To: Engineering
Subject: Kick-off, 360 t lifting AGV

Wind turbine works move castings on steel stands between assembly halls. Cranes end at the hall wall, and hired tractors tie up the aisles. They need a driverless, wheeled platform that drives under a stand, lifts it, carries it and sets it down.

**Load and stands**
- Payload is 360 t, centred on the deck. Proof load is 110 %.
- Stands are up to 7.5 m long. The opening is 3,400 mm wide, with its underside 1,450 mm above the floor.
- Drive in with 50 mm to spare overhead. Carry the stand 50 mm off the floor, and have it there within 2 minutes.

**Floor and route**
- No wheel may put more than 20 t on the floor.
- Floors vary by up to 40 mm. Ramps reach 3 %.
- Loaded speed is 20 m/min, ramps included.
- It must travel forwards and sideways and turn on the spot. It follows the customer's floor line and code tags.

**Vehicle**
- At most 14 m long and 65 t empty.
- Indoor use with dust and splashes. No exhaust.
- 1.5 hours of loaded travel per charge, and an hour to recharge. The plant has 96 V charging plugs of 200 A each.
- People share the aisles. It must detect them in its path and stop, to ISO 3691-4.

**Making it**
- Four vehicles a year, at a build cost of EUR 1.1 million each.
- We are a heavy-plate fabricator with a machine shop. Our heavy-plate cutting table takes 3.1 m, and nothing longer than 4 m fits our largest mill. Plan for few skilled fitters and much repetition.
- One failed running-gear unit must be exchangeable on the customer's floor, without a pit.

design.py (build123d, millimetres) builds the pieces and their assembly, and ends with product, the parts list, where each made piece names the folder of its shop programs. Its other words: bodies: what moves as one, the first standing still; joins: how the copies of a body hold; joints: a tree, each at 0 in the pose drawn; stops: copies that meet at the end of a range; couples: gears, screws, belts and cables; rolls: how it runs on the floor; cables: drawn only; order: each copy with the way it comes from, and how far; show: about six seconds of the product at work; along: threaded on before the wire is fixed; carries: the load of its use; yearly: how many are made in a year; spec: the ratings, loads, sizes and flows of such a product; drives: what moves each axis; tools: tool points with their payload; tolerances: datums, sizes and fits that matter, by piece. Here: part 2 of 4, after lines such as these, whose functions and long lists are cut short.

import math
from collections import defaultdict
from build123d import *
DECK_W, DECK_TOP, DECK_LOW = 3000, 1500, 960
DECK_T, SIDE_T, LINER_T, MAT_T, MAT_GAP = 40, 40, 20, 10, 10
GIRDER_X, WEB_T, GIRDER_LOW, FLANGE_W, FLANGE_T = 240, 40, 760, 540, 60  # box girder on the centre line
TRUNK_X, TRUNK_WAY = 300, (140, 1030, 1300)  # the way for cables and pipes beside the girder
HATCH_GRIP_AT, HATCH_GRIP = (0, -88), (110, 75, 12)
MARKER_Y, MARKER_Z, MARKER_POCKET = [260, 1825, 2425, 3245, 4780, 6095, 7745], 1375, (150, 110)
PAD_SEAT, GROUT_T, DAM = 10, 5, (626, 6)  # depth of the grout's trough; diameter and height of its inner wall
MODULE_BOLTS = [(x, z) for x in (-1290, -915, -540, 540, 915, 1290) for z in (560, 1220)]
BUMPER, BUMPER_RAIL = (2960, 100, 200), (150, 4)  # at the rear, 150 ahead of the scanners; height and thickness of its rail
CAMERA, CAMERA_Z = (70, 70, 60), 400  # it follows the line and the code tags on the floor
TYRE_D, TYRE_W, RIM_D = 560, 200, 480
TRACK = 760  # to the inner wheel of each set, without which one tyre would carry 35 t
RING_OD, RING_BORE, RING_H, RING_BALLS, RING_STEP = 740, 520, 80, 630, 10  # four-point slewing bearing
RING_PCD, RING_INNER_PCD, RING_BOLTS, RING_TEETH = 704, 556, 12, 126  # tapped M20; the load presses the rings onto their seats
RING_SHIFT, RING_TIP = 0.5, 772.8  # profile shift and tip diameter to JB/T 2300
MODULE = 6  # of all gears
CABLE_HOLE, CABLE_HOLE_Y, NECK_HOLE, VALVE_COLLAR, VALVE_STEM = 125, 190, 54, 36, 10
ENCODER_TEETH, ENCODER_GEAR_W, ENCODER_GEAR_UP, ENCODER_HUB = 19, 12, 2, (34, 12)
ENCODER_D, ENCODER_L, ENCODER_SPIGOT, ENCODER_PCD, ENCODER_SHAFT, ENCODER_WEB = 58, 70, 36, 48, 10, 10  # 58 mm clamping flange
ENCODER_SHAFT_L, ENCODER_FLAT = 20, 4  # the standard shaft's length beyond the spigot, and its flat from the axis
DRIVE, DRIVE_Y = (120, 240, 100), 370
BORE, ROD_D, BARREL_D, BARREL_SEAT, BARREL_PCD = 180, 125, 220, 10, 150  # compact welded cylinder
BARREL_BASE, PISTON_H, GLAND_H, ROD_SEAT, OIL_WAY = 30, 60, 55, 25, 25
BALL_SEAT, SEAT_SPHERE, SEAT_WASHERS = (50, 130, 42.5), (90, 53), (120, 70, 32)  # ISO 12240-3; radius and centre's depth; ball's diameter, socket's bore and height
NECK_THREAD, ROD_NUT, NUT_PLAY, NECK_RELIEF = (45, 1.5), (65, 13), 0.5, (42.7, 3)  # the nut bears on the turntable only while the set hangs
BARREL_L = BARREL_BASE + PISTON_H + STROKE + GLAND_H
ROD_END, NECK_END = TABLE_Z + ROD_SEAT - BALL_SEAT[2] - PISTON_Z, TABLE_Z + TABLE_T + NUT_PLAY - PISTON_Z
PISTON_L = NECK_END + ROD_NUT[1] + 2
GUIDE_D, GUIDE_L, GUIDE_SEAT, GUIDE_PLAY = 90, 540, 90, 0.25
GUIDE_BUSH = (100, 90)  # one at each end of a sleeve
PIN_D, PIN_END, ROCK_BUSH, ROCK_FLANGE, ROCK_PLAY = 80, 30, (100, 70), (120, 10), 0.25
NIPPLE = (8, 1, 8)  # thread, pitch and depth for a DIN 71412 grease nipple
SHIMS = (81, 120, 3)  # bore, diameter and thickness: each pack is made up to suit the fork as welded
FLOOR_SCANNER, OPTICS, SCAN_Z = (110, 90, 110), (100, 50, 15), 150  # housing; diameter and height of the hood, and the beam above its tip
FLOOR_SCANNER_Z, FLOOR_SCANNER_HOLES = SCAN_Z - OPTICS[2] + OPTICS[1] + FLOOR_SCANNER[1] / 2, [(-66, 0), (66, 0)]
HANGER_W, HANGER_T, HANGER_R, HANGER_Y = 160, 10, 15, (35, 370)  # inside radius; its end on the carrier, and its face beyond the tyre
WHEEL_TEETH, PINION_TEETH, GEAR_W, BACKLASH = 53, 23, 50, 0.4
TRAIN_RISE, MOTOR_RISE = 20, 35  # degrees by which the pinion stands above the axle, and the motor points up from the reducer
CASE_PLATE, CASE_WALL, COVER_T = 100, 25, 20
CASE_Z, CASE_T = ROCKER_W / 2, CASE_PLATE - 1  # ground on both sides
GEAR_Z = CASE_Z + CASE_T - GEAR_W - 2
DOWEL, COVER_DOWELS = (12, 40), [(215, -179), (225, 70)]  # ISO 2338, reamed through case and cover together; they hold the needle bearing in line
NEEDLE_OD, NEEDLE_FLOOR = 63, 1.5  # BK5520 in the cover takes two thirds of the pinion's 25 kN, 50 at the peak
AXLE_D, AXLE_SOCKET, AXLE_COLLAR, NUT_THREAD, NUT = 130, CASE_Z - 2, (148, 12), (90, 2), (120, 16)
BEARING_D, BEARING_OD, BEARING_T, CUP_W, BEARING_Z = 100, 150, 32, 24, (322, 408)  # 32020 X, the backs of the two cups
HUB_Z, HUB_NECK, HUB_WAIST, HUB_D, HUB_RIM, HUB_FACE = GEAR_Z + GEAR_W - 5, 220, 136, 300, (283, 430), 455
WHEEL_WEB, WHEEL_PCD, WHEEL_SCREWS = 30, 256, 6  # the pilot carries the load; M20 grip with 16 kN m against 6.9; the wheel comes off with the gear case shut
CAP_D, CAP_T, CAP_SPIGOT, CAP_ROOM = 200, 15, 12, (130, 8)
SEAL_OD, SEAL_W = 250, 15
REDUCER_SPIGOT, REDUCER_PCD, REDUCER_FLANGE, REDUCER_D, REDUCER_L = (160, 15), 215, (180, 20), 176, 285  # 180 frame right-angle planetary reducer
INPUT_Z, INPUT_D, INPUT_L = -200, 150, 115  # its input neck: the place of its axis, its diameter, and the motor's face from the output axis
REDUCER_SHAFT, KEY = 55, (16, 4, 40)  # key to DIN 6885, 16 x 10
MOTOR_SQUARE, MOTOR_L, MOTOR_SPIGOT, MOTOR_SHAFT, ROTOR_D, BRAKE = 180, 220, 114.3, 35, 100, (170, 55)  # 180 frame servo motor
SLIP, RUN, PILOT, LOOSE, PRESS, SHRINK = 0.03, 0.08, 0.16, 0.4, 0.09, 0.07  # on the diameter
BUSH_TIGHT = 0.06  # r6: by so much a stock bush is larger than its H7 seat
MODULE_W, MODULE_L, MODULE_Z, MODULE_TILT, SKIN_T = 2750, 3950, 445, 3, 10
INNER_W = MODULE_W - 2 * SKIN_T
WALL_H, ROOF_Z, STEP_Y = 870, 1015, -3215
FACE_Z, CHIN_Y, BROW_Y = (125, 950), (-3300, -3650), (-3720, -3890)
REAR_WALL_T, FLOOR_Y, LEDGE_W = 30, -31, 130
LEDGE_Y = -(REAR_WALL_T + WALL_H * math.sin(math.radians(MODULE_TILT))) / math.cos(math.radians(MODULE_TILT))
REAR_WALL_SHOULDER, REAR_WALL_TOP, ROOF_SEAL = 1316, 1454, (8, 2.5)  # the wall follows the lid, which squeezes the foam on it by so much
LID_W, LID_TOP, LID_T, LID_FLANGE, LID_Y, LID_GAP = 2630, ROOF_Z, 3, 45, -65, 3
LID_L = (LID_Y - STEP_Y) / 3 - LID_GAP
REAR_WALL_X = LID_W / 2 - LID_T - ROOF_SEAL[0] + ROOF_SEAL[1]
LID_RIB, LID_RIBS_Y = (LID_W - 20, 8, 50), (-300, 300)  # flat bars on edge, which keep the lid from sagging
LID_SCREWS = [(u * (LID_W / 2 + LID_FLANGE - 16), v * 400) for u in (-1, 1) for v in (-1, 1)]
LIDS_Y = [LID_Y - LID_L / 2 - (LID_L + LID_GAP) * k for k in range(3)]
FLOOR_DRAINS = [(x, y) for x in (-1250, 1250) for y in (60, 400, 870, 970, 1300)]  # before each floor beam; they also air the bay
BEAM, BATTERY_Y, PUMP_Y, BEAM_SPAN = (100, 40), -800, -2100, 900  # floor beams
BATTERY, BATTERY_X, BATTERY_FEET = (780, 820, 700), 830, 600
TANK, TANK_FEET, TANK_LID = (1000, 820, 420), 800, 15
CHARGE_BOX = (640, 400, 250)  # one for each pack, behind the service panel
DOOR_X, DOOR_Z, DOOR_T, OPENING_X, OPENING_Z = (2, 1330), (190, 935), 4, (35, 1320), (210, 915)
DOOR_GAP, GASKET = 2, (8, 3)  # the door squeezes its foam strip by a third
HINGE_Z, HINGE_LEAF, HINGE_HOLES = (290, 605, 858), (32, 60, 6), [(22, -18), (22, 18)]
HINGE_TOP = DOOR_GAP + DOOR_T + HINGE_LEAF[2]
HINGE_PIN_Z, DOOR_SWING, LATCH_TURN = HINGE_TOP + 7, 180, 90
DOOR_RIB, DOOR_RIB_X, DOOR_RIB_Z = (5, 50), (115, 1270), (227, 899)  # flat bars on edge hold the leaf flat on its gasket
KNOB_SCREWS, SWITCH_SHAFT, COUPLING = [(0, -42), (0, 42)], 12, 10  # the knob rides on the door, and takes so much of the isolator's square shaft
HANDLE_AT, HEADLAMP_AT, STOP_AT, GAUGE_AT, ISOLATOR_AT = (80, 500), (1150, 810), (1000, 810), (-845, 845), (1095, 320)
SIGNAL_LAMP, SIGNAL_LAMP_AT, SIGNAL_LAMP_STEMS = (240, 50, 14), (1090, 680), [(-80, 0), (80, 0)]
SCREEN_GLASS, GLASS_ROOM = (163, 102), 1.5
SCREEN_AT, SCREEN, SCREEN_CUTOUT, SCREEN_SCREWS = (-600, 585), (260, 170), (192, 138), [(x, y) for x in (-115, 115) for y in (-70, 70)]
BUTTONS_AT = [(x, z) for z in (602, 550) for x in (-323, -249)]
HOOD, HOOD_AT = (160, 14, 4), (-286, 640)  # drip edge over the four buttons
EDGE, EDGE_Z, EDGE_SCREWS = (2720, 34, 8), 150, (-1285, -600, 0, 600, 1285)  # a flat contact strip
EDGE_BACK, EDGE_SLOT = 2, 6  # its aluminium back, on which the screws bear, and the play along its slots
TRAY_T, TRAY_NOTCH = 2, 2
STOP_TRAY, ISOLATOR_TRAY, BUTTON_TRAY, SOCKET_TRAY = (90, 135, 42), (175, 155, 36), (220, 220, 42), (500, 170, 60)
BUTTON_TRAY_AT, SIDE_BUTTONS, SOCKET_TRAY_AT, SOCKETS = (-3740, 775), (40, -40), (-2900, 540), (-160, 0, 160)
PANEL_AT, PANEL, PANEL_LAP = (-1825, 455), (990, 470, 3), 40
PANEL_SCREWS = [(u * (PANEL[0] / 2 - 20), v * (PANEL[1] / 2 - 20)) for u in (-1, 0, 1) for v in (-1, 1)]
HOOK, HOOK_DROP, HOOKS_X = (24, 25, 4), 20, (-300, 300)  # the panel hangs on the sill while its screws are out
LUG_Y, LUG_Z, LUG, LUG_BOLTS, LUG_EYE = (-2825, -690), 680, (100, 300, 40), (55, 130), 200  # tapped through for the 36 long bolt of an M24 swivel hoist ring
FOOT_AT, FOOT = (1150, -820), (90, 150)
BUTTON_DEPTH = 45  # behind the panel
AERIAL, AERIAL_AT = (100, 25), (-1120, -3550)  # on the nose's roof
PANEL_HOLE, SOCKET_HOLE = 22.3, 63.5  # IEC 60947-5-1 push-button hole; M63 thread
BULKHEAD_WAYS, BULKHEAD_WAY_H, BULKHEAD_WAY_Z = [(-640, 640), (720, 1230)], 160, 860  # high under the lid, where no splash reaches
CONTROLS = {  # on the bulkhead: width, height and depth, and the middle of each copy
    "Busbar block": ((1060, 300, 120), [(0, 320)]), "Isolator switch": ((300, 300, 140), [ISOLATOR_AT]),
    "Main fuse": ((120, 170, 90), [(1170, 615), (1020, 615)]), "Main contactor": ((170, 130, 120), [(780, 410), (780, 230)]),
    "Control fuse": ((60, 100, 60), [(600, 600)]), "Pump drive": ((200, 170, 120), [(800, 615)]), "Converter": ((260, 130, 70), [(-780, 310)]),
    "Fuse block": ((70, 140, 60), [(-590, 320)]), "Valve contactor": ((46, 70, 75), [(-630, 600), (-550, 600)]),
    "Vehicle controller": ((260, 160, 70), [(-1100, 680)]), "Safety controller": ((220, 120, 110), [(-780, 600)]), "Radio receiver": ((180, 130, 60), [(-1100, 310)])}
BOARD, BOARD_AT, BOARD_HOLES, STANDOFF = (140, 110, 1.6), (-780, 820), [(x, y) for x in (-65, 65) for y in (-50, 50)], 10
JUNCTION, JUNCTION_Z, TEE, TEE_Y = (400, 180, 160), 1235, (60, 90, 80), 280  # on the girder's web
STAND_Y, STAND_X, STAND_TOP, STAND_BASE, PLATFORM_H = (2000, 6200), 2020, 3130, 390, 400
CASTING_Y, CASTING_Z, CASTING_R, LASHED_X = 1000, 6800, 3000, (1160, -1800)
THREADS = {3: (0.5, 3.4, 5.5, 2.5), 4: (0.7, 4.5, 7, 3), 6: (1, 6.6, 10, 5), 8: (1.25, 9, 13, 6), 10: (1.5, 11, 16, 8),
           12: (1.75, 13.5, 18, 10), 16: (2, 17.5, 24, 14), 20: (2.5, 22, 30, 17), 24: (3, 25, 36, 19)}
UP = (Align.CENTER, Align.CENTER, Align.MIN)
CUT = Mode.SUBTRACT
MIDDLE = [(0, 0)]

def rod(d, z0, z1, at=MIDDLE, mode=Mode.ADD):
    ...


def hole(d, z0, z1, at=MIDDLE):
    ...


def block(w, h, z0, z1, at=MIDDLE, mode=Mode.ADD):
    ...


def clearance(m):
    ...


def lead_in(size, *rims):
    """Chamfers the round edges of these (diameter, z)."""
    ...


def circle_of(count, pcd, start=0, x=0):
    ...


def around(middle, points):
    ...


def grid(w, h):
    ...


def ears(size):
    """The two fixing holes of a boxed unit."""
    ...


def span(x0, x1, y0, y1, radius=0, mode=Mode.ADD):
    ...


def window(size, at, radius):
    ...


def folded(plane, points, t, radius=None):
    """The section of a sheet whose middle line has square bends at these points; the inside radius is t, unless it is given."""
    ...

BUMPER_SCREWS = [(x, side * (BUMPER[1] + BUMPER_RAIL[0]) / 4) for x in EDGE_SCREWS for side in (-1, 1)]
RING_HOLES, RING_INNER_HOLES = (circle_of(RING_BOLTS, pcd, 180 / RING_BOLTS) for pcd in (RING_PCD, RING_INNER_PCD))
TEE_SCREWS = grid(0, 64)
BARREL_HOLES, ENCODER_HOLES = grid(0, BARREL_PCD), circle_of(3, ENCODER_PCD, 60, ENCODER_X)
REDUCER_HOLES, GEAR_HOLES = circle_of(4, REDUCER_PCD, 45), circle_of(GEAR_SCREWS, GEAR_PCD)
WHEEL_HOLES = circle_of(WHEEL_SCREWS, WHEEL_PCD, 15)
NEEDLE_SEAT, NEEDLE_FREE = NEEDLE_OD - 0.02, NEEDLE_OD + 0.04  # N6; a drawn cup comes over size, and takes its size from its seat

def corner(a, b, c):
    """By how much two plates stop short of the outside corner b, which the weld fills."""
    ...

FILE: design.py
CHIN, BROW = [(CHIN_Y[0], 0), (CHIN_Y[1], FACE_Z[0])], [(BROW_Y[1], FACE_Z[1]), (BROW_Y[0], ROOF_Z)]
CHIN_GAP, BROW_GAP, FRAME_Y = corner((0, 0), *CHIN), corner(*BROW, (0, ROOF_Z)), SKIN_T - MODULE_L
FLOOR_L = (FLOOR_Y - CHIN_Y[0] - CHIN_GAP) / 2
CHIN_L, BROW_L = math.dist(*CHIN) - CHIN_GAP, math.dist(*BROW) - BROW_GAP
LUG_HOLES = [(y, LUG_Z + z) for y in LUG_Y for z in LUG_BOLTS]
PANEL_TAPS = around(PANEL_AT, PANEL_SCREWS)
LEDGE_TAPS = [(x - INNER_W / 2, y + v) for y in LIDS_Y for x, v in LID_SCREWS if x > 0]
BEAM_TAPS = [(side * x, 0) for side in (-1, 1) for x in (TANK_FEET / 2, BATTERY_X - BATTERY_FEET / 2, BATTERY_X + BATTERY_FEET / 2)]
HINGE_X = DOOR_X[1] + 1
FRAME_TAPS = [(side * (HINGE_X + x), z + v) for side in (-1, 1) for z in HINGE_Z for x, v in HINGE_HOLES]
EDGE_TAPS = [(x, EDGE_Z) for x in EDGE_SCREWS]
BULKHEAD_TAPS = [p for size, middles in CONTROLS.values() for at in middles for p in around(at, ears(size))]
STANDOFF_TAPS = around(BOARD_AT, BOARD_HOLES)


def door_holes(side):
    return [(side * (HINGE_X - x), z + v) for z in HINGE_Z for x, v in HINGE_HOLES] + (around(SCREEN_AT, SCREEN_SCREWS) if side < 0 else [])


def opening(side, out=0):
    """The outline of a door's opening, or so far outside it."""
    (x0, x1), (z0, z1) = [(low - out, high + out) for low, high in (OPENING_X, OPENING_Z)]
    with BuildSketch(mode=Mode.PRIVATE) as outline:
        span(side * x0, side * x1, z0, z1, 12)
    return outline.sketch


def skin_strip(width, holes=(), d=16):
    with BuildPart() as strip:
        with BuildSketch():
            span(-INNER_W / 2, INNER_W / 2, 0, width)
        extrude(amount=SKIN_T)
        if holes:
            hole(d, 0, SKIN_T, holes)
    return strip.part


def make_module_side():
    with BuildPart() as wall:
        with BuildSketch():
            rear = -WALL_H * math.tan(math.radians(MODULE_TILT))  # upright once the module is tilted
            Polygon((0, 0), (rear, WALL_H), (STEP_Y, WALL_H), (STEP_Y, ROOF_Z), BROW[1], BROW[0], (-MODULE_L, FACE_Z[1]), (-MODULE_L, FACE_Z[0]), CHIN[1], CHIN[0], align=None)
            window(BUTTON_TRAY, [BUTTON_TRAY_AT], 15)
            window(SOCKET_TRAY, [SOCKET_TRAY_AT], 15)
            window((PANEL[0] - 2 * PANEL_LAP, PANEL[1] - 2 * PANEL_LAP), [PANEL_AT], 20)
        extrude(amount=SKIN_T)
        hole(clearance(20), 0, SKIN_T, LUG_HOLES)
        hole(8, 0, SKIN_T, PANEL_TAPS)
    return wall.part


def make_module_back():  # it goes onto the deck's front with sealant
    with BuildPart() as wall:
        with BuildSketch():
            span(-INNER_W / 2, INNER_W / 2, MODULE_Z + 2, REAR_WALL_SHOULDER)
            span(-REAR_WALL_X, REAR_WALL_X, TRUNK_WAY[1], REAR_WALL_TOP, LID_T)
            for side in (-1, 1):
                span(side * GIRDER_X, side * (GIRDER_X + TRUNK_WAY[0]), *TRUNK_WAY[1:], 30, CUT)
        extrude(amount=REAR_WALL_T)
        hole(clearance(24), 0, REAR_WALL_T, MODULE_BOLTS)
    return wall.part


def make_module_floor():
    return skin_strip(FLOOR_L, FLOOR_DRAINS)


def make_chin_slope():
    return skin_strip(CHIN_L)


def make_chin_flat():
    return skin_strip(CHIN_Y[1] - FRAME_Y)


def make_brow_flat():
    return skin_strip(BROW_Y[1] - FRAME_Y)


def make_brow_slope():
    return skin_strip(BROW_L)


def make_nose_roof():
    front = BROW_Y[0] + BROW_GAP
    return skin_strip(STEP_Y - front, [(-AERIAL_AT[0], AERIAL_AT[1] - front)], PANEL_HOLE)


def make_door_frame():
    with BuildPart() as frame:
        with BuildSketch():
            span(-INNER_W / 2, INNER_W / 2, *FACE_Z)
            for side in (-1, 1):
                add(opening(side), mode=CUT)
        extrude(amount=SKIN_T)
        hole(6, 0, SKIN_T, FRAME_TAPS + EDGE_TAPS)
        hole(20, 0, SKIN_T, [(TRUNK_X, EDGE_Z)])
    return frame.part


def make_bulkhead():
    with BuildPart() as wall:
        with BuildSketch():
            span(-INNER_W / 2, INNER_W / 2, SKIN_T, ROOF_Z - SKIN_T)
            for way_x in BULKHEAD_WAYS:
                span(*way_x, BULKHEAD_WAY_Z - BULKHEAD_WAY_H / 2, BULKHEAD_WAY_Z + BULKHEAD_WAY_H / 2, 20, CUT)
        extrude(amount=SKIN_T)
        hole(8, 0, SKIN_T, BULKHEAD_TAPS)
        hole(3, 0, SKIN_T, STANDOFF_TAPS)
    return wall.part


def make_ledge():
    with BuildPart() as ledge:
        with BuildSketch():
            span(-LEDGE_W, 0, STEP_Y, LEDGE_Y)
        extrude(amount=SKIN_T)
        hole(8, 0, SKIN_T, LEDGE_TAPS)
    return ledge.part


def make_floor_beam():
    with BuildPart() as beam:
        block(INNER_W, BEAM[0], 0, BEAM[1])
        hole(12, 0, BEAM[1], BEAM_TAPS)
    return beam.part


def make_parking_foot():
    with BuildPart() as foot:
        rod(FOOT[0], 0, FOOT[1])
    return foot.part


def make_module_lid():  # in three lengths, for the press brake
    side, top, t = (LID_W - LID_T) / 2, LID_TOP - WALL_H - LID_T / 2, LID_T
    with BuildPart() as lid:
        half = [(side, top), (side, t / 2), (LID_W / 2 + LID_FLANGE, t / 2)]
        extrude(folded(Plane.XZ, [(-x, z) for x, z in reversed(half)] + half, t), amount=LID_L / 2, both=True)
        hole(clearance(8), 0, t, LID_SCREWS)
    return lid.part


def make_lid_rib():
    with BuildPart() as rib:
        block(*LID_RIB[:2], -LID_RIB[2], 0)
    return rib.part


def make_service_panel():
    with BuildPart() as panel:
        with BuildSketch():
            RectangleRounded(PANEL[0], PANEL[1], 8)
        extrude(amount=PANEL[2])
        hole(clearance(8), 0, PANEL[2], PANEL_SCREWS)
    return panel.part


def make_panel_hook():  # x in from the panel's back, y up from the sill
    reach, height, t = HOOK
    with BuildPart() as hook:
        with BuildSketch():
            Polygon((0, 0), (SKIN_T + 1, 0), (SKIN_T + 4, -HOOK_DROP), (reach, -HOOK_DROP), (reach, height), (0, height), align=None)
            fillet(vertices().group_by(Axis.X)[-1], 4)
        extrude(amount=t)
    return hook.part


def make_lifting_lug():
    with BuildPart() as lug:
        with BuildSketch():
            span(-LUG[0] / 2, LUG[0] / 2, 0, LUG_EYE)
            with Locations((0, LUG_EYE)):
                Circle(LUG[0] / 2)
        extrude(amount=LUG[2])
        hole(clearance(20), 0, LUG[2], [(0, z) for z in LUG_BOLTS])
        hole(24, 0, LUG[2], [(0, LUG_EYE)])
    return lug.part


def door(side):
    mirrored = lambda at: (side * at[0], at[1])
    with BuildPart() as leaf:
        with BuildSketch():
            span(side * DOOR_X[0], side * DOOR_X[1], *DOOR_Z, 5)
            window(STOP_TRAY, [mirrored(STOP_AT)], 12)
            window(*((ISOLATOR_TRAY, [ISOLATOR_AT], 20) if side > 0 else (SCREEN_CUTOUT, [SCREEN_AT], 2)))
        extrude(amount=DOOR_T)
        hole(PANEL_HOLE, 0, DOOR_T, [mirrored(HANDLE_AT), mirrored(HEADLAMP_AT)] + ([GAUGE_AT, *BUTTONS_AT] if side < 0 else []))
        hole(PANEL_HOLE, 0, DOOR_T, around(mirrored(SIGNAL_LAMP_AT), SIGNAL_LAMP_STEMS))
        hole(clearance(6), 0, DOOR_T, door_holes(side))
    return leaf.part


def make_left_door():
    return door(-1)


def make_right_door():
    return door(1)


def make_door_rib():
    with BuildPart() as rib:
        block(DOOR_RIB_X[1] - DOOR_RIB_X[0], DOOR_RIB[0], -DOOR_RIB[1], 0)
    return rib.part


def make_door_stile():  # it ties the two ribs to the latch
    with BuildPart() as stile:
        block(DOOR_RIB_Z[1] - DOOR_RIB_Z[0] + DOOR_RIB[0], DOOR_RIB[0], -DOOR_RIB[1], 0)
    return stile.part


def make_button_hood():
    with BuildPart() as hood:
        with BuildSketch():
            span(-HOOD[0] / 2, HOOD[0] / 2, 0, HOOD[1])
            fillet(vertices().group_by(Axis.Y)[-1], 8)
        extrude(amount=HOOD[2])
    return hood.part


def tray(size, d, at, screws=()):
    """A recess behind a panel, open at z = 0; the notches in its corners are welded shut"""
    w, h, depth = size
    t, keep = TRAY_T, TRAY_T + TRAY_NOTCH
    with BuildPart() as recess:
        for plane, across, along in ((Plane.XZ, w, h), (Plane.YZ, h, w)):
            side, low = (across + t) / 2, -depth - t / 2
            extrude(folded(plane, [(-side, 0), (-side, low), (side, low), (side, 0)], t), amount=along / 2 - keep, both=True)
        hole(d, -depth - t, -depth, at)
        if screws:
            hole(clearance(6), -depth - t, -depth, screws)
    return recess.part


def make_stop_recess():
    return tray(STOP_TRAY, PANEL_HOLE, MIDDLE)


def make_isolator_recess():
    return tray(ISOLATOR_TRAY, PANEL_HOLE, MIDDLE, KNOB_SCREWS)


def make_button_recess():
    return tray(BUTTON_TRAY, PANEL_HOLE, [(0, z) for z in SIDE_BUTTONS])


def make_socket_recess():
    return tray(SOCKET_TRAY, SOCKET_HOLE, [(y, 0) for y in SOCKETS])


def make_stop_board():  # the two-channel stop circuit
    with BuildPart() as board:
        block(*BOARD[:2], 0, BOARD[2])
        hole(3.2, 0, BOARD[2], BOARD_HOLES)
    return board.part


# ================================================================ bought for the wheel sets
def make_wheel_core():
    inner, outer, web = (TRACK - TYRE_W) / 2, (TRACK + TYRE_W) / 2, HUB_RIM[1] + WHEEL_WEB
    with BuildPart() as core:
        rod(RIM_D, inner, outer)
        hole(HUB_D, inner, HUB_RIM[1])
        hole(CAP_D + 4, inner, outer)
        hole(HUB_D, web, outer)
        lead_in(3, (HUB_D, inner))
        lead_in(15, (HUB_D, outer))
        hole(clearance(20), HUB_RIM[1], web, WHEEL_HOLES)
    return core.part


def make_tyre():  # 17 t at the rated load is more than catalogues give this size: it is cast to order in the hardest grade, and run at walking pace
    side = 8
    with BuildPart() as tyre:
        with BuildSketch(Plane.XZ):
            r, half = RIM_D / 2, TYRE_W / 2
            Polygon((r, -half), (TYRE_D / 2, side - half), (TYRE_D / 2, half - side), (r, half), align=None)
            fillet(vertices().group_by(Axis.X)[-1], 14)
        revolve(axis=Axis.Z)
    return tyre.part


def bearing_slope(z):
    return BEARING_OD / 2 - 11 + z * math.tan(math.radians(17))


def make_bearing_cup():
    with BuildPart() as cup:
        with BuildSketch(Plane.XZ):
            Polygon((bearing_slope(0), 0), (BEARING_OD / 2 - 2, 0), (BEARING_OD / 2, 2), (BEARING_OD / 2, CUP_W), (bearing_slope(CUP_W), CUP_W), align=None)
        revolve(axis=Axis.Z)
    return cup.part


def make_bearing_cone():  # rollers and cage are drawn as their envelope
    r = BEARING_D / 2
    with BuildPart() as cone:
        with BuildSketch(Plane.XZ):
            Polygon((r, 0), (r + 7, 0), (r + 7, 3), (bearing_slope(3) - 0.04, 3), (bearing_slope(26) - 0.04, 26), (r + 13, 27), (r + 13, BEARING_T), (r + 2, BEARING_T), (r, BEARING_T - 2), align=None)
        revolve(axis=Axis.Z)
    return cone.part


def slotted_nut(thread_d, d, height, slot_w, slot_depth):
    with BuildPart() as nut:
        rod(d, 0, height)
        hole(thread_d, 0, height)
        with PolarLocations(d / 2, 4):
            Box(2 * slot_depth, slot_w, height, align=UP, mode=CUT)
    return nut.part


def make_lock_nut():
    return slotted_nut(NUT_THREAD[0], *NUT, 10, 4)


def make_rod_nut():
    return slotted_nut(NECK_THREAD[0], *ROD_NUT, 6, 2.5)


def make_seat_ball():  # z = 0 is the rod's shoulder
    with BuildPart() as ball:
        rod(SEAT_WASHERS[0], 0, BALL_SEAT[2])
        with Locations((0, 0, -SEAT_SPHERE[1])):
            Sphere(SEAT_SPHERE[0], mode=Mode.INTERSECT)
        hole(BALL_SEAT[0], 0, BALL_SEAT[2])
        lead_in(1, (BALL_SEAT[0], 0))
    return ball.part


def make_seat_socket():
    _, d, top = BALL_SEAT
    with BuildPart() as socket:
        rod(d, top - SEAT_WASHERS[2], top)
        with Locations((0, 0, -SEAT_SPHERE[1])):
            Sphere(SEAT_SPHERE[0], mode=CUT)
        hole(SEAT_WASHERS[1], 0, top)
        lead_in(1, (d, top))
    return socket.part


def lip_ring(inner, outer, height):
    """A seal of U section, open toward -z."""
    r, w = inner / 2, (outer - inner) / 2
    with BuildPart() as seal:
        with BuildSketch(Plane.XZ):
            Polygon((r, 0), (r + 0.3 * w, 0), (r + 0.4 * w, 0.55 * height), (r + 0.6 * w, 0.55 * height), (r + 0.7 * w, 0), (r + w, 0), (r + w, height), (r, height), align=None)
        revolve(axis=Axis.Z)
    return seal.part


def make_hub_seal():
    return lip_ring(HUB_NECK, SEAL_OD, SEAL_W)


def tube(inner, outer, length):
    with BuildPart() as ring:
        rod(outer, 0, length)
        hole(inner, 0, length)
    return ring.part


def make_shim_pack():
    return tube(*SHIMS)


def make_bearing_grout():  # z = 0 is the bearing's top
    with BuildPart() as grout:
        rod(RING_OD + LOOSE, 0, GROUT_T)
        hole(DAM[0], 0, GROUT_T)
        hole(clearance(20), 0, GROUT_T, RING_HOLES)
    return grout.part


def make_needle_bearing():  # cup and needles are drawn as one
    with BuildPart() as bearing:
        rod(NEEDLE_FREE, 0, COVER_T)
        hole(REDUCER_SHAFT + 0.05, 0, COVER_T - NEEDLE_FLOOR)
        lead_in(1, (NEEDLE_FREE, COVER_T), (REDUCER_SHAFT + 0.05, 0))
    return bearing.part


def make_dowel():
    with BuildPart() as dowel:
        rod(DOWEL[0], 0, DOWEL[1])
        chamfer(edges().filter_by(GeomType.CIRCLE), 1.2)
    return dowel.part


def make_guide_bush():
    (outer, length), bore = GUIDE_BUSH, GUIDE_D + GUIDE_PLAY
    with BuildPart() as bush:
        rod(outer + BUSH_TIGHT, -length, 0)
        hole(bore, -length, 0)
        lead_in(1, (outer + BUSH_TIGHT, -length), (bore, 0))
    return bush.part


def make_rocker_bush():
    (outer, length), bore = ROCK_BUSH, PIN_D + RUN + SLIP
    with BuildPart() as bush:
        rod(outer + BUSH_TIGHT, -length, 0)
        rod(ROCK_FLANGE[0], 0, ROCK_FLANGE[1])
        hole(bore, -length, ROCK_FLANGE[1])
        lead_in(1, (outer + BUSH_TIGHT, -length), (bore, ROCK_FLANGE[1]))
    return bush.part


def make_barrel():  # base, tube and gland are drawn as one, without their seals and breather
    with BuildPart() as barrel:
        rod(BARREL_D, 0, BARREL_L)
        hole(BORE, BARREL_BASE, BARREL_L - GLAND_H)
        hole(ROD_D + PILOT, BARREL_L - GLAND_H, BARREL_L)
        lead_in(1, (BARREL_D, 0))
        hole(12, 0, 24, BARREL_HOLES)
    return barrel.part


def make_piston():  # the oil comes down through the rod
    neck, relief_end = BALL_SEAT[0] - SLIP, NECK_END + NECK_RELIEF[1]
    with BuildPart() as piston:
        rod(BORE - PILOT, 0, PISTON_H)
        rod(ROD_D, PISTON_H, ROD_END)
        rod(neck, ROD_END, NECK_END)
        rod(NECK_RELIEF[0], NECK_END, relief_end)
        rod(NECK_THREAD[0], relief_end, PISTON_L)
        hole(OIL_WAY, 0, PISTON_L)
        hole(27, PISTON_L - 24, PISTON_L)  # port M27 x 2, ISO 9974: the valve's own ring seals on the end face
        lead_in(1, (neck, NECK_END), (NECK_THREAD[0], PISTON_L))
    return piston.part


# reducer and motor each have their origin on their flange's face, with the shaft along +z
MOTOR_PLACE = Rot(0, 0, -MOTOR_RISE) * Pos(INPUT_L, 0, INPUT_Z) * Rot(0, -90, 0)  # on the reducer
PLANET_ROOM, MOTOR_SOCKET = (146, 10), (MOTOR_SQUARE / 2 + 25, 0, -150)  # diameter and end wall; the socket's mouth
SHAFT_SHOULDER, SHAFT_END = GEAR_Z - CASE_Z, CASE_T + COVER_T - 2 * NEEDLE_FLOOR

def make_reducer_housing():
    (side, t), (room, wall) = REDUCER_FLANGE, PLANET_ROOM
    with BuildPart() as housing:
        rod(REDUCER_SPIGOT[0], 0, REDUCER_SPIGOT[1])
        rod(REDUCER_D, -REDUCER_L, 0)
        block(side, side, -t, 0)
        with Locations(MOTOR_PLACE):
            block(MOTOR_SQUARE, MOTOR_SQUARE, 0, t)
            rod(INPUT_D, 0, INPUT_L)
            hole(MOTOR_SHAFT + 25, 0, INPUT_L)
            hole(MOTOR_SPIGOT, 0, 4)
        hole(clearance(12), -t, 0, REDUCER_HOLES)
        hole(room, wall - REDUCER_L, -wall)
        hole(70.1, -wall, REDUCER_SPIGOT[1])
    return housing.part


def make_reducer_output():
    room, wall = PLANET_ROOM
    with BuildPart() as output:
        rod(room - 0.1, wall + 0.1 - REDUCER_L, -wall - 0.1)  # bevel wheel and planet carriers are drawn as their envelope
        rod(70, -wall - 0.1, SHAFT_SHOULDER)
        rod(REDUCER_SHAFT, SHAFT_SHOULDER, SHAFT_END)
        lead_in(1, (REDUCER_SHAFT, SHAFT_END))
        block(10, KEY[0], SHAFT_SHOULDER + 4, SHAFT_SHOULDER + 4 + KEY[2], [(REDUCER_SHAFT / 2 + KEY[1] - 5, 0)])
    return output.part


def make_motor_stator():
    with BuildPart() as stator:
        block(MOTOR_SQUARE, MOTOR_SQUARE, -18, 0)
        with BuildSketch():
            Rectangle(MOTOR_SQUARE - 4, MOTOR_SQUARE - 4)
            chamfer(vertices(), 35)
        extrude(amount=-MOTOR_L)
        rod(MOTOR_SPIGOT, 0, 3.2)
        block(30, 70, MOTOR_SOCKET[2] - 35, MOTOR_SOCKET[2] + 35, [(MOTOR_SOCKET[0] - 15, 0)])  # keyed socket for power, brake and encoder
        hole(ROTOR_D + 1.5, 25 - MOTOR_L, -25)
        hole(MOTOR_SHAFT + 0.06, -MOTOR_L, 4)
    return stator.part


def make_motor_rotor():
    with BuildPart() as rotor:
        rod(ROTOR_D, 25.1 - MOTOR_L, -25.1)
        rod(MOTOR_SHAFT, -MOTOR_L - BRAKE[1] - 15, INPUT_L - PLANET_ROOM[0] / 2 - 1)
        rod(BRAKE[0] - 45, -MOTOR_L - 14, -MOTOR_L - 4)  # brake disc
    return rotor.part


def make_motor_brake():
    back = -MOTOR_L - BRAKE[1]
    with BuildPart() as brake:
        rod(BRAKE[0], back, -MOTOR_L)
        rod(110, back - 35, back)  # the absolute encoder's cap
        lead_in(5, (110, back - 35), (BRAKE[0], back))
        hole(BRAKE[0] - 40, -MOTOR_L - 14.3, -MOTOR_L)
        hole(MOTOR_SHAFT + 2, back - 18, -MOTOR_L)
    return brake.part


BALL_D = 30


def raceway(play):
    with BuildSketch(Plane.XZ, mode=Mode.PRIVATE) as section:
        with Locations((RING_BALLS / 2, RING_H / 2)):
            RegularPolygon(BALL_D / 2 + play, 4, major_radius=False)
    return section.sketch


def make_slewing_outer_ring():  # its flanks are straight
    pitch_r, slope = MODULE * (RING_TEETH / 2 + RING_SHIFT), math.tan(math.radians(20))
    half = lambda rise: (math.pi * MODULE - BACKLASH) / 4 - 0.15 - rise * slope
    root, tip = -1.25 * MODULE, RING_TIP / 2 - pitch_r
    tooth = [(pitch_r + rise, side * half(rise)) for side, rise in ((-1, root), (-1, tip), (1, tip), (1, root))]
    with BuildPart() as ring:
        with BuildSketch(Plane.XY.offset(RING_STEP)):
            Polygon(*[Vector(*p).rotate(Axis.Z, 360 * k / RING_TEETH) for k in range(RING_TEETH) for p in tooth], align=None)
        extrude(amount=RING_H - 2 * RING_STEP)
        rod(RING_OD, RING_STEP, RING_H)
        hole(RING_BALLS + 2, 0, RING_H)
        revolve(raceway(0.04), Axis.Z, mode=CUT)
        hole(20, RING_STEP, RING_H, RING_HOLES)
    return ring.part


def make_slewing_inner_ring():
    with BuildPart() as ring:
        rod(RING_BALLS - 2, 0, RING_H - RING_STEP)
        revolve(raceway(0), Axis.Z)
        hole(RING_BORE, 0, RING_H)
        hole(20, 0, RING_H, RING_INNER_HOLES)
    return ring.part


def make_encoder_body():
    with BuildPart() as body:
        rod(ENCODER_D, -ENCODER_L, 0)
        rod(ENCODER_SPIGOT, 0, ENCODER_WEB)
        lead_in(3, (ENCODER_D, -ENCODER_L))
        hole(ENCODER_SHAFT + 0.05, -20, ENCODER_WEB)
        hole(20.1, -30, -20)
        hole(4, -9, 0, circle_of(3, ENCODER_PCD, 60))
    return body.part


def make_encoder_shaft():
    step_z, top = ENCODER_WEB + ENCODER_GEAR_UP, ENCODER_WEB + ENCODER_SHAFT_L
    with BuildPart() as shaft:
        rod(ENCODER_SHAFT - 0.02, -20.1, top)
        rod(20, -29.9, -20.1)
        block(ENCODER_SHAFT, ENCODER_SHAFT, step_z, top, [(ENCODER_FLAT - 0.01 + ENCODER_SHAFT / 2, 0)], CUT)
    return shaft.part


VALVE_COIL, VALVE_PORT = VALVE_STEM + 32, VALVE_STEM + 107


def make_holding_valve():  # its spring shuts it; it is held open while the vehicle lifts or travels, so that a zone's cylinders share their load
    with BuildPart() as valve:
        rod(27, -18, 0)
        rod(VALVE_COLLAR, 0, VALVE_STEM)
        block(70, 70, VALVE_STEM, VALVE_STEM + 65)
        rod(40, VALVE_STEM + 65, VALVE_PORT + 18)  # swivel elbow for the hose
        with Locations(Plane.YZ.offset(35)):
            rod(45, 0, 70, [(0, VALVE_COIL)])
        hole(10, -18, VALVE_PORT + 3)
        with Locations(Plane.YZ):
            hole(10, -20, 0, [(0, VALVE_PORT)])
    return valve.part


def boxed(size, fins=0):
    """A unit in a box of this width, height and depth, on a foot with two holes; z = 0 is the wall."""
    w, h, depth = size
    with BuildPart() as unit:
        with BuildSketch():
            RectangleRounded(w, h, 6)
        extrude(amount=depth)
        chamfer(edges().group_by(Axis.Z)[-1], 3)
        block(min(w - 16, 80), h + 44, 0, 4)
        hole(clearance(8), 0, 4, ears(size))
        if fins:
            block(6, h, depth - 18, depth, [(12 * (k - (fins - 1) / 2), 0) for k in range(fins)], CUT)
    return unit.part


def make_servo_drive():
    return boxed(DRIVE, 8)


def make_floor_scanner():  # hung upside down; z = 0 is the hanger
    w, h, depth = FLOOR_SCANNER
    with BuildPart() as scanner:
        with BuildSketch():
            RectangleRounded(w, h, 4)
        extrude(amount=depth)
        block(HANGER_W - 6, h - 30, 0, 4)
        with Locations(Location((0, -h / 2, depth / 2), (90, 0, 0))):
            Cone(OPTICS[0] / 2, OPTICS[0] / 2 - 10, OPTICS[1], align=UP)
        hole(clearance(8), 0, 4, FLOOR_SCANNER_HOLES)
    return scanner.part


def make_track_camera():
    with BuildPart() as camera:
        add(boxed(CAMERA))
        with Locations(Plane.XZ.offset(CAMERA[1] / 2)):
            rod(30, 0, 4, [(0, CAMERA[2] - 20)])  # lens
    return camera.part


def make_tee_block():
    with BuildPart() as tee:
        block(TEE[0], TEE[1], 0, TEE[2])
        hole(clearance(8), 0, TEE[2], TEE_SCREWS)
        hole(15, 12, TEE[2], TEE_SCREWS)
    return tee.part


# ================================================================ bought: module and deck
def stem(contacts=False):
    rod(22, -14, 0)
    if contacts:
        rod(20, -BUTTON_DEPTH, -14)


def make_stop_button():
    with BuildPart() as button:
        stem(contacts=True)
        rod(29.5, 0, 11)
        rod(18, 11, 20)
        rod(40, 20, 39)
        fillet(edges().group_by(Axis.Z)[-1], 9)
    return button.part


def make_push_button():
    with BuildPart() as button:
        stem(contacts=True)
        rod(29.5, 0, 10)
        rod(23, 10, 15)
        fillet(edges().group_by(Axis.Z)[-1], 2)
    return button.part


def make_palm_button():
    with BuildPart() as button:
        stem(contacts=True)
        rod(29.5, 0, 14)
        rod(60, 14, 32)
        fillet(edges().group_by(Axis.Z)[-1], 12)
    return button.part


def make_sounder():
    with BuildPart() as sounder:
        stem()
        rod(60, 0, 18)
        hole(4, 14, 18, circle_of(8, 36))
    return sounder.part


def faced_unit(w, h, depth, rim, drop=0):
    with BuildPart() as unit:
        stem()
        with BuildSketch():
            span(-w / 2, w / 2, -h / 2 - drop, h / 2 - drop, 8)
        extrude(amount=depth)
        block(w - 2 * rim, h - 2 * rim, depth - 4, depth, [(0, -drop)], CUT)
    return unit.part


HEADLAMP, HEADLAMP_RIM = (110, 100, 20), 18


def make_headlamp():
    return faced_unit(*HEADLAMP, HEADLAMP_RIM)


def make_headlamp_lens():
    with BuildPart() as lens:
        block(HEADLAMP[0] - 2 * HEADLAMP_RIM, HEADLAMP[1] - 2 * HEADLAMP_RIM, HEADLAMP[2] - 4, HEADLAMP[2] + 4)
        fillet(edges().group_by(Axis.Z)[-1], 3)
    return lens.part


def make_signal_lamp():
    with BuildPart() as lamp:
        rod(22, -14, 0, SIGNAL_LAMP_STEMS)
        with BuildSketch():
            RectangleRounded(*SIGNAL_LAMP[:2], 14)
        extrude(amount=SIGNAL_LAMP[2])
        fillet(edges().group_by(Axis.Z)[-1], 6)
    return lamp.part


def make_battery_gauge():
    return faced_unit(100, 60, 12, 10)


def make_hatch_grip():
    return faced_unit(*HATCH_GRIP, 10, 22)


def make_isolator_knob():  # its plate and the handle that turns in it are drawn as one
    with BuildPart() as knob:
        rod(22, -2 * COUPLING, 0)
        rod(110, 0, 14)
        block(120, 26, 14, 40)
        fillet(edges().group_by(Axis.Z)[-1], 6)
        block(22, SWITCH_SHAFT + 1, -2 * COUPLING, -COUPLING / 2, mode=CUT)  # the fork leaves the shaft as the door opens
        hole(clearance(6), 0, 14, KNOB_SCREWS)
    return knob.part


def make_aerial():
    with BuildPart() as aerial:
        rod(22, -2 * SKIN_T, 0)
        rod(AERIAL[0], 0, AERIAL[1])
        fillet(edges().group_by(Axis.Z)[-1], 15)
    return aerial.part


def make_door_handle():
    with BuildPart() as handle:
        stem()
        with BuildSketch():
            span(-18, 18, -22, 148, 12)
        extrude(amount=9)
        hole(10.1, -14, 9)
    return handle.part


CAM_Z = -DOOR_T - DOOR_GAP - SKIN_T  # the back of the door frame, from the door's face


def make_handle_lever():
    with BuildPart() as lever:
        with BuildSketch(Plane.XY.offset(9.1)):
            span(-11, 11, 0, 140, 8)
        extrude(amount=11)
        rod(26, 9.1, 21)
        block(3, 12, 15, 21, mode=CUT)  # keyhole
        rod(10, CAM_Z - 6, 9.1)  # its spindle, whose square and screw for the cam are drawn as a thread
    return lever.part


DOOR_FROM_BULKHEAD = MODULE_L + STEP_Y - SKIN_T


def make_isolator_switch():  # bolted to the bulkhead; only its extension shaft reaches the door
    size = CONTROLS["Isolator switch"][0]
    with BuildPart() as switch:
        add(boxed(size))
        rod(50, size[2], size[2] + 30)
        block(SWITCH_SHAFT, SWITCH_SHAFT, size[2], DOOR_FROM_BULKHEAD + DOOR_GAP - ISOLATOR_TRAY[2] - COUPLING)
        chamfer(edges().group_by(Axis.Z)[-1], 3)
    return switch.part


def make_fixing_nut():
    with BuildPart() as nut:
        with BuildSketch():
            RegularPolygon(13, 6, major_radius=False)
            Circle(11, mode=CUT)
        extrude(amount=-6)
    return nut.part


def make_door_cam():
    with BuildPart() as cam:
        rod(20, CAM_Z - 6, -14.1)
        with BuildSketch(Plane.YZ):  # the tongue's ramps draw the door onto its gasket
            half = [(12, CAM_Z - 6), (12, CAM_Z - 3), (4, CAM_Z)]
            Polygon(*half, *[(-y, z) for y, z in reversed(half)], align=None)
        extrude(amount=12 - HANDLE_AT[0])
        hole(10, CAM_Z - 6, -14)
    return cam.part


def make_charging_socket():  # its sleeve contacts lie 12 deep in bores too narrow for a finger, and are dead until a plug closes the pilot
    with BuildPart() as socket:
        rod(63, -70, 0)
        rod(120, 0, 8)
        rod(100, 8, 45)
        hole(80, 15, 45)
        rod(68, 15, 42)  # insulator
        hole(11, 0, 42, grid(36, 0))
        hole(4, 15, 42, around((0, -20), grid(14, 0)))  # pilot contacts
        block(8, 10, 15, 42, [(0, 37)])  # key
    return socket.part


def make_socket_cap():
    with BuildPart() as cap:
        rod(110, 30, 50)
        fillet(edges().group_by(Axis.Z)[-1], 4)
        hole(100, 30, 45)
        block(12, 70, 50, 58)  # grip
    return cap.part


def make_socket_nut():
    with BuildPart() as nut:
        with BuildSketch():
            RegularPolygon(37.5, 6, major_radius=False)
            Circle(31.5, mode=CUT)
        extrude(amount=-10)
    return nut.part


def make_touch_screen():
    with BuildPart() as screen:
        with BuildSketch():
            RectangleRounded(*SCREEN, 10)
        extrude(amount=14)
        block(SCREEN_CUTOUT[0] - 4, SCREEN_CUTOUT[1] - 4, -40, 0)
        block(SCREEN_GLASS[0] + 2 * GLASS_ROOM, SCREEN_GLASS[1] + 2 * GLASS_ROOM, 11, 14, mode=CUT)
        block(36, 26, 0, 18, [(-SCREEN[0] / 2 - 16, z) for z in (-55, 55)] + [(SCREEN[0] / 2 + 16, 0)])  # hinges and catch of its guard
        hole(clearance(6), 0, 14, SCREEN_SCREWS)
    return screen.part


def make_screen_glass():
    with BuildPart() as glass:
        block(*SCREEN_GLASS, 11, 14)
    return glass.part


def hinge_leaf(side):
    """side 1: the leaf on the frame, with the pin; -1: the leaf on the door. The pin lies along y."""
    (w, h, t), top = HINGE_LEAF, HINGE_TOP
    with BuildPart() as leaf:
        block(w - 6, h, (top - t) * (side < 0), top, [(side * (w + 10) / 2, 0)])
        block(4, h, top, HINGE_PIN_Z, [(side * w, 0)])  # the two ribs meet when the door is folded back
        for y0, y1 in [(-30, -15.2), (15.2, 30)] if side > 0 else [(-15, 15)]:
            block(9, y1 - y0, top - t + 1, top + 4, [(side * 4.5, (y0 + y1) / 2)])
            with Locations(Plane.XZ):
                rod(14, -y0, -y1, [(0, HINGE_PIN_Z)])
        with Locations(Plane.XZ):
            rod(6 + 0.1 * (side < 0), -30, 30, [(0, HINGE_PIN_Z)], Mode.ADD if side > 0 else CUT)
        hole(clearance(6), 0, top, [(side * x, y) for x, y in HINGE_HOLES])
    return leaf.part


def make_frame_hinge():
    return hinge_leaf(1)


def make_door_hinge():
    return hinge_leaf(-1)


def door_gasket(side):
    with BuildPart() as gasket:
        with BuildSketch():
            add(opening(side, GASKET[0] + 1))
            add(opening(side, 1), mode=CUT)
        extrude(amount=-GASKET[1])
    return gasket.part


def make_left_door_gasket():
    return door_gasket(-1)


def make_right_door_gasket():
    return door_gasket(1)


def make_lid_seal():  # a T section; y = 0 is the lid's front edge, and the next lid squeezes the web by a quarter
    with BuildPart() as seal:
        block(LID_W - 4 * LID_T, 20, 0, 2, [(0, -LID_GAP / 2)])
        block(LID_W - 4 * LID_T, LID_GAP + 1, -8, 0, [(0, -(LID_GAP + 1) / 2)])
    return seal.part


def make_roof_seal():  # on the module's back, under the lid and against the deck's front: what runs off the roof runs along it to the sides
    t, squeeze = ROOF_SEAL
    half = [(REAR_WALL_X + t / 2, REAR_WALL_TOP + t / 2), (REAR_WALL_X + t / 2, REAR_WALL_SHOULDER)]
    with BuildPart() as seal:
        extrude(folded(Plane.XY.offset(-squeeze), [(-x, z) for x, z in reversed(half)] + half, t, LID_T), amount=REAR_WALL_T, dir=(0, 0, 1))
    return seal.part


def make_rear_bumper():
    w, h, depth = BUMPER
    with BuildPart() as bumper:
        block(w, h, 0, depth)
        fillet(edges().filter_by(Axis.X).group_by(Axis.Z)[-1], 40)
        block(w, BUMPER_RAIL[0], 0, BUMPER_RAIL[1])
        hole(clearance(8), 0, BUMPER_RAIL[1], BUMPER_SCREWS)
    return bumper.part


def make_safety_edge():
    with BuildPart() as edge:
        block(EDGE[0], EDGE[1], 0, EDGE[2])
        for floor, width in ((0, clearance(6)), (EDGE_BACK, 12)):
            with BuildSketch(Plane.XY.offset(floor)):
                with Locations(*[(x, 0) for x in EDGE_SCREWS]):
                    SlotCenterToCenter(EDGE_SLOT, width)
            extrude(amount=EDGE[2], mode=CUT)
    return edge.part


MARKER_STEM = LINER_T + 8


def make_marker_lamp():
    with BuildPart() as lamp:
        rod(22, -MARKER_STEM, 0)
        with BuildSketch():
            RectangleRounded(MARKER_POCKET[0] - 4, MARKER_POCKET[1] - 4, 19)
        extrude(amount=SIDE_T - 6)
        fillet(edges().group_by(Axis.Z)[-1], 4)
    return lamp.part


def make_side_stop():
    with BuildPart() as button:
        rod(20, -LINER_T, 0)
        rod(90, 0, 16)
        rod(70, 16, SIDE_T)
        fillet(edges().group_by(Axis.Z)[-1], 12)
    return button.part


SWIVEL_HOIST_RING_D = 24  # bolt thread
SWIVEL_HOIST_RING_L = 36  # bolt below the seat
SWIVEL_HOIST_RING_FOOT = 53  # foot diameter
SWIVEL_HOIST_RING_BODY = 30  # collar height
SWIVEL_HOIST_RING_BAR = 20  # bail bar
SWIVEL_HOIST_RING_EYE = 57  # clear width in the bail
SWIVEL_HOIST_RING_H = 128  # height above the seat


def make_swivel_hoist_ring_bolt():
    low = (Align.CENTER, Align.CENTER, Align.MIN)
    with BuildPart() as bolt:
        with Locations((0, 0, -SWIVEL_HOIST_RING_L)):
            Cylinder(SWIVEL_HOIST_RING_D / 2, SWIVEL_HOIST_RING_L, align=low)
        Cylinder(SWIVEL_HOIST_RING_FOOT / 2, 3, align=low)  # the bush's foot
        Cylinder(0.62 * SWIVEL_HOIST_RING_D, SWIVEL_HOIST_RING_BODY + 3.2, align=low)
        with BuildSketch(Plane.XY.offset(SWIVEL_HOIST_RING_BODY + 3.2)):
            RegularPolygon(0.75 * SWIVEL_HOIST_RING_D, 6, major_radius=False)
        extrude(amount=0.6 * SWIVEL_HOIST_RING_D)
    return bolt.part


def make_swivel_hoist_ring_collar():
    with BuildPart() as collar:
        with Locations((0, 0, 3.1 + SWIVEL_HOIST_RING_BODY / 2)):
            Cylinder(SWIVEL_HOIST_RING_FOOT / 2, SWIVEL_HOIST_RING_BODY)
            Box(SWIVEL_HOIST_RING_EYE - 1, 0.6 * SWIVEL_HOIST_RING_FOOT, SWIVEL_HOIST_RING_BODY)
            Cylinder(0.62 * SWIVEL_HOIST_RING_D + 0.15, SWIVEL_HOIST_RING_BODY, mode=Mode.SUBTRACT)
        with Locations(*[Location((s * SWIVEL_HOIST_RING_EYE / 2, 0, 3 + SWIVEL_HOIST_RING_BODY / 2), (0, 90, 0)) for s in (-1, 1)]):
            Cylinder(0.3 * SWIVEL_HOIST_RING_BAR + 0.15, SWIVEL_HOIST_RING_EYE - 1.24 * SWIVEL_HOIST_RING_D - 4, mode=Mode.SUBTRACT)
    return collar.part


def make_swivel_hoist_ring_bail():
    mid, pin = (SWIVEL_HOIST_RING_EYE + SWIVEL_HOIST_RING_BAR) / 2, 3 + SWIVEL_HOIST_RING_BODY / 2
    top = SWIVEL_HOIST_RING_H - mid - SWIVEL_HOIST_RING_BAR / 2
    with BuildPart() as bail:
        with Locations(Location((0, 0, top), (90, 0, 0))):
            Torus(mid, SWIVEL_HOIST_RING_BAR / 2)
        with Locations((0, 0, top)):
            Box(4 * mid, 2 * SWIVEL_HOIST_RING_BAR, 2 * mid, align=(Align.CENTER, Align.CENTER, Align.MAX), mode=Mode.SUBTRACT)
        with Locations((mid, 0, pin), (-mid, 0, pin)):
            Cylinder(SWIVEL_HOIST_RING_BAR / 2, top - pin, align=(Align.CENTER, Align.CENTER, Align.MIN))
            Sphere(SWIVEL_HOIST_RING_BAR / 2 + 0.4)
        with Locations(*[Location((s * SWIVEL_HOIST_RING_EYE / 2, 0, pin), (0, 90, 0)) for s in (-1, 1)]):
            Cylinder(0.3 * SWIVEL_HOIST_RING_BAR, SWIVEL_HOIST_RING_EYE - 1.24 * SWIVEL_HOIST_RING_D - 5)  # pins
    return bail.part


def make_lid_ring():  # folded flat; it is also a grip
    with BuildPart() as ring:
        block(32, 36, 0, 18)
        chamfer(edges().filter_by(Axis.X).group_by(Axis.Z)[-1], 5)
        with BuildSketch(Plane.XY.offset(5)):
            span(-45, 45, -5, 70, 22)
            span(-35, 35, 5, 60, 12, CUT)
        extrude(amount=10)
    return ring.part


def skid(size, feet):
    block(size[0], size[1], 0, size[2])
    block(size[0], BEAM_SPAN + BEAM[0] - 20, 0, 10)
    hole(clearance(12), 0, 10, grid(feet, BEAM_SPAN))


def make_battery():
    with BuildPart() as pack:
        skid(BATTERY, BATTERY_FEET)
        block(BATTERY[0] - 40, BATTERY[1] - 40, BATTERY[2], BATTERY[2] + 12)  # lid
        block(310, 240, BATTERY[2], BATTERY[2] + 70, [(175 - BATTERY[0] / 2, 0)])  # keyed power and management sockets
    return pack.part


def make_charge_box():
    with BuildPart() as box:
        skid(CHARGE_BOX, BATTERY_FEET)
    return box.part


ACCUMULATORS, PUMP_AT, VALVES_AT, FILTER_AT, PUMP = [(x, 0) for x in (-345, -115, 115, 345)], (0, -20), (0, 290), (-380, 0), (110, 340)
ON_TANK = {"Pump motor": (PUMP_AT, circle_of(4, 268, 45)), "Valve block": (VALVES_AT, grid(740, 90)), "Accumulator bank": ((0, -290), grid(460, 40))}
TANK_TAPS = [p for at, holes in ON_TANK.values() for p in around(at, holes)]


def make_oil_tank():  # with the tapped holes for the units on its lid
    with BuildPart() as tank:
        skid(TANK, TANK_FEET)
        block(TANK[0] - 10, TANK[1] - 10, 5, TANK[2] - TANK_LID, mode=CUT)
        rod(80, TANK[2], TANK[2] + 60, [(380, 0)])  # filler and breather
        rod(110, TANK[2], TANK[2] + 140, [FILTER_AT])  # return filter
        hole(30, TANK[2] - TANK_LID, TANK[2] + 60, [(380, 0)])
        hole(30, TANK[2] - TANK_LID, TANK[2] + 120, [FILTER_AT])
        hole(PUMP[0] + 10, TANK[2] - TANK_LID, TANK[2], [PUMP_AT])
        hole(12, TANK[2] - TANK_LID, TANK[2], TANK_TAPS)
    return tank.part


def make_pump_motor():
    with BuildPart() as motor:
        rod(PUMP[0], -PUMP[1], 0)  # pump and strainer hang in the oil
        rod(300, 0, 20)
        rod(220, 20, 400)
        with PolarLocations(112, 16):
            with Locations((0, 0, 50)):
                Box(20, 6, 260, align=UP)
        block(60, 110, 150, 270, [(135, 0)])  # terminal box
        hole(clearance(12), 0, 20, ON_TANK["Pump motor"][1])
    return motor.part


def make_valve_block():
    with BuildPart() as valves:
        block(700, 130, 0, 130)
        block(780, 130, 0, 20)
        hole(clearance(12), 0, 20, ON_TANK["Valve block"][1])
        block(50, 110, 130, 210, [(x, 0) for x in (-250, -150, -50, 50, 150, 250)])
    return valves.part


def make_accumulator_bank():  # one vessel for each zone
    with BuildPart() as bank:
        rod(170, 40, 340, ACCUMULATORS)
        fillet(edges().filter_by(GeomType.CIRCLE), 50)
        rod(60, 0, 40, ACCUMULATORS)
        block(800, 70, 0, 20)
        hole(clearance(12), 0, 20, ON_TANK["Accumulator bank"][1])
    return bank.part


def make_standoff():
    with BuildPart() as standoff:
        with BuildSketch():
            RegularPolygon(2.75, 6, major_radius=False)
        extrude(amount=STANDOFF)
        rod(3, -6, 0)
        hole(3, STANDOFF - 6, STANDOFF)
    return standoff.part


def cap_screw(m, length):
    head, key = THREADS[m][2:]
    with BuildPart() as screw:
        rod(m, -length, 0)
        rod(head, 0, m)
        with BuildSketch(Plane.XY.offset(m)):
            RegularPolygon(key / 2, 6, major_radius=False)
        extrude(amount=-0.55 * m, mode=CUT)
    return screw.part


def make_grease_nipple():
    with BuildPart() as nipple:
        with BuildSketch(Plane.XZ):
            Polygon((0, -5.5), (NIPPLE[0] / 2, -5.5), (NIPPLE[0] / 2, 0), (3, 3), (2.45, 4.4), (2.45, 5.8), (3.25, 6.8), (3.25, 7.9), (1.6, 10.5), (0, 10.5), align=None)
        revolve(axis=Axis.Z)
        with BuildSketch():
            RegularPolygon(4.5, 6, major_radius=False)
        extrude(amount=3)
    return nipple.part


def make_set_screw():
    with BuildPart() as screw:
        rod(4, -10, 0)
        lead_in(0.45, (4, -10))
        with BuildSketch():
            RegularPolygon(1, 6, major_radius=False)
        extrude(amount=-2.5, mode=CUT)
    return screw.part


HEXAGONS = {6: (10, 4, 7), 8: (13, 5.3, 9.2), 10: (16, 6.4, 8.4), 20: (30, 12.5, 18), 24: (36, 15, 21.5)}  # across flats, head and nut height


def hexagon(m, height):
    with BuildSketch() as flats:
        RegularPolygon(HEXAGONS[m][0] / 2, 6, major_radius=False)
    extrude(flats.sketch, amount=height)


def hexagon_bolt(m, length):
    with BuildPart() as bolt:
        rod(m, -length, 0)
        hexagon(m, HEXAGONS[m][1])
    return bolt.part


def hexagon_nut(m):
    with BuildPart() as nut:
        hexagon(m, HEXAGONS[m][2])
        hole(m, 0, HEXAGONS[m][2])
    return nut.part


# ================================================================ the load, which is the customer's
def make_stand():
    front, back = STAND_Y
    low, bar = DECK_TOP + MAT_T, 280
    with BuildPart() as stand:
        with BuildSketch(Plane.XY.offset(low)):
            span(-STAND_X - 130, STAND_X + 130, front - 100, back + 900)
            span(400 - STAND_X, STAND_X - 400, front + 400, back - 400, mode=CUT)
        extrude(amount=STAND_BASE)
        with BuildSketch(Plane.XZ, mode=Mode.PRIVATE) as gate:
            span(-STAND_X, STAND_X, low + 100, STAND_TOP)
            span(-860, 860, 2400, STAND_TOP - 120, mode=CUT)
            span(-860, 860, low + STAND_BASE, 2180, mode=CUT)
            for side in (-1, 1):
                x0, x1, z0, z1 = side * 1100, side * (STAND_X - 160), low + STAND_BASE, STAND_TOP - 120
                x, z = (x0 + x1) / 2, (z0 + z1) / 2
                for triangle in ([(x0 + side * 110, z1), (x1 - side * 110, z1), (x, z + 170)], [(x0 + side * 110, z0), (x1 - side * 110, z0), (x, z - 170)],
                                 [(x0, z1 - 170), (x0, z0 + 170), (x - side * 110, z)], [(x1, z1 - 170), (x1, z0 + 170), (x + side * 110, z)]):
                    add(Face(Wire.make_polygon(triangle)), mode=CUT)
        for y in (front, (front + back - bar) / 2, back - bar - 10):
            extrude(Pos(0, y, 0) * gate.sketch, amount=bar, dir=(0, 1, 0))
        for side in (-1, 1):
            for y0, y1 in ((front, (front + back) / 2), (back, (front + back) / 2)):
                for a, b in ((y0, y1), (y1, y0)):
                    a, b = a + math.copysign(140, b - a), b - math.copysign(140, b - a)
                    brace = Face(Wire.make_polygon([(side * (STAND_X - 40), y, z) for y, z in ((a - 120, low + 300), (a + 120, low + 300), (b + 120, STAND_TOP), (b - 120, STAND_TOP))]))
                    extrude(brace, amount=160, dir=(-side, 0, 0))
        with BuildSketch(Plane.XY.offset(STAND_TOP)):
            half = [(1450, front - 500), (2800, front + 200), (2800, back - 1200), (1450, back)]
            Polygon(*half, *[(-x, y) for x, y in reversed(half)], align=None)
        extrude(amount=PLATFORM_H)
        block(560, 400, STAND_TOP - 330, STAND_TOP, [(-2520, front + 300), (2980, front + 500), (3380, front + 620)])  # jacks
        block(1300, 220, STAND_TOP - 60, STAND_TOP + 130, [(3380, front + 560)])  # outrigger
    return stand.part


def make_turbine_casting():
    """z back from the flange's face, y up from its middle; x is to the left."""
    r, low = CASTING_R, STAND_TOP + PLATFORM_H - CASTING_Z
    with BuildPart() as casting:
        with BuildSketch(Plane.XZ):
            Polygon((r - 400, 0), (r, 0), (r, 200), (r + 120, 260), (r + 520, 2300), (r + 700, 2450), (r + 700, 3300), (0, 3300), (0, 3200), (r + 390, 3200), (r - 400, 520), align=None)
        revolve(axis=Axis.Z)
        with BuildSketch(Plane((2150, -350, 700), (0.866, 0, -0.5), (0.48, 0.29, 0.83))):  # the way to the next blade
            Ellipse(650, 1500)
        extrude(amount=4500, mode=CUT)
        block(3 * r, r, -100, 4000, [(0, low - r / 2)], CUT)
        for side in (-1, 1):
            sections = []
            for z, flare in ((160, 0), (1600, 640)):
                outline = [(1150, low + 130), (3000, low + 130), (3590 + flare, low - 150), (2900 + flare, -900), (2700, -900), (2000, -2000), (1150, -2600)]
                sections.append(Wire.make_polygon([(side * x, y, z) for x, y in outline]))
            add(Solid.make_loft(sections, ruled=True))
            with Locations(Location((side * 3640, -2130, 880), (0, side * 24, side * 15))):
                Box(700, 1900, 900, mode=CUT)
        with BuildSketch(Plane.XY.offset(400)):
            half = [(1700, -1950), (1420, -900), (1350, 150), (1410, 1150), (1640, 2050), (900, 2500)]
            Polygon((900, -2500), *half, *[(-x, y) for x, y in reversed(half)], (-900, -2500), align=None)
            with Locations((0, 150)):
                Ellipse(395, 1170, mode=CUT)
            with Locations((-660, 2060), (660, 2060), (-930, -1870), (930, -1870), (0, -2090)):
                Circle(310, mode=CUT)
        extrude(amount=100)
        block(1300, 480, 400, 500, grid(0, 2 * r - 580))
        block(1000, 60, 500, 700, [(0, z) for z in (-600, -150, 300, 700)])
        block(900, 2500, 700, 740, [(0, 150)])
        hole(50, 0, 60, circle_of(96, 2 * r - 530))
        block(130, 130, 60, 330, circle_of(30, 2 * r - 880, 6))  # pipe clamps
        rod(440, 900, 1020, [(-1630, 2870)])  # lifting lug
        hole(130, 900, 1020, [(-1660, 2960)])
    return casting.part


# ================================================================ where everything goes, and in what order
places, bodies = defaultdict(list), defaultdict(list, frame=[])
joins, joints, stops, couples, drives, cables, wheels, screws = [], [], [], [], [], [], [], {}
HERE, FLIP = Location(), Rot(180, 0, 0)


def spot(place, *point):
    return [round(v, 3) for v in (place * Pos(*point)).position]


def way(place, *direction):
    return [round(v, 6) for v in (place * Pos(*direction)).position - place.position]


def put(piece, body, *where):
    names = [f"{piece}-{len(places[piece]) + k + 1}" for k in range(len(where))]
    places[piece] += where
    bodies[body] += names
    return names


def step(steps, names, place, travel, direction=(0, 0, 1)):
    """Adds a step of the order: these copies come from that direction of the place; travel may be a list of moves instead."""
    if isinstance(travel, list):
        steps.append({"put": names, "path": [way(place, *move) for move in travel]})
    else:
        steps.append({"put": names, "from": way(place, *direction), "travel": travel} if travel else {"put": names})


def fit(steps, piece, body, where, travel, direction=(0, 0, 1)):
    """Places copies that come in along their own z, or the direction given."""
    where = where if isinstance(where, list) else [where]
    names = put(piece, body, *where)
    step(steps, names, where[0], travel, direction)
    return names if len(names) > 1 else names[0]
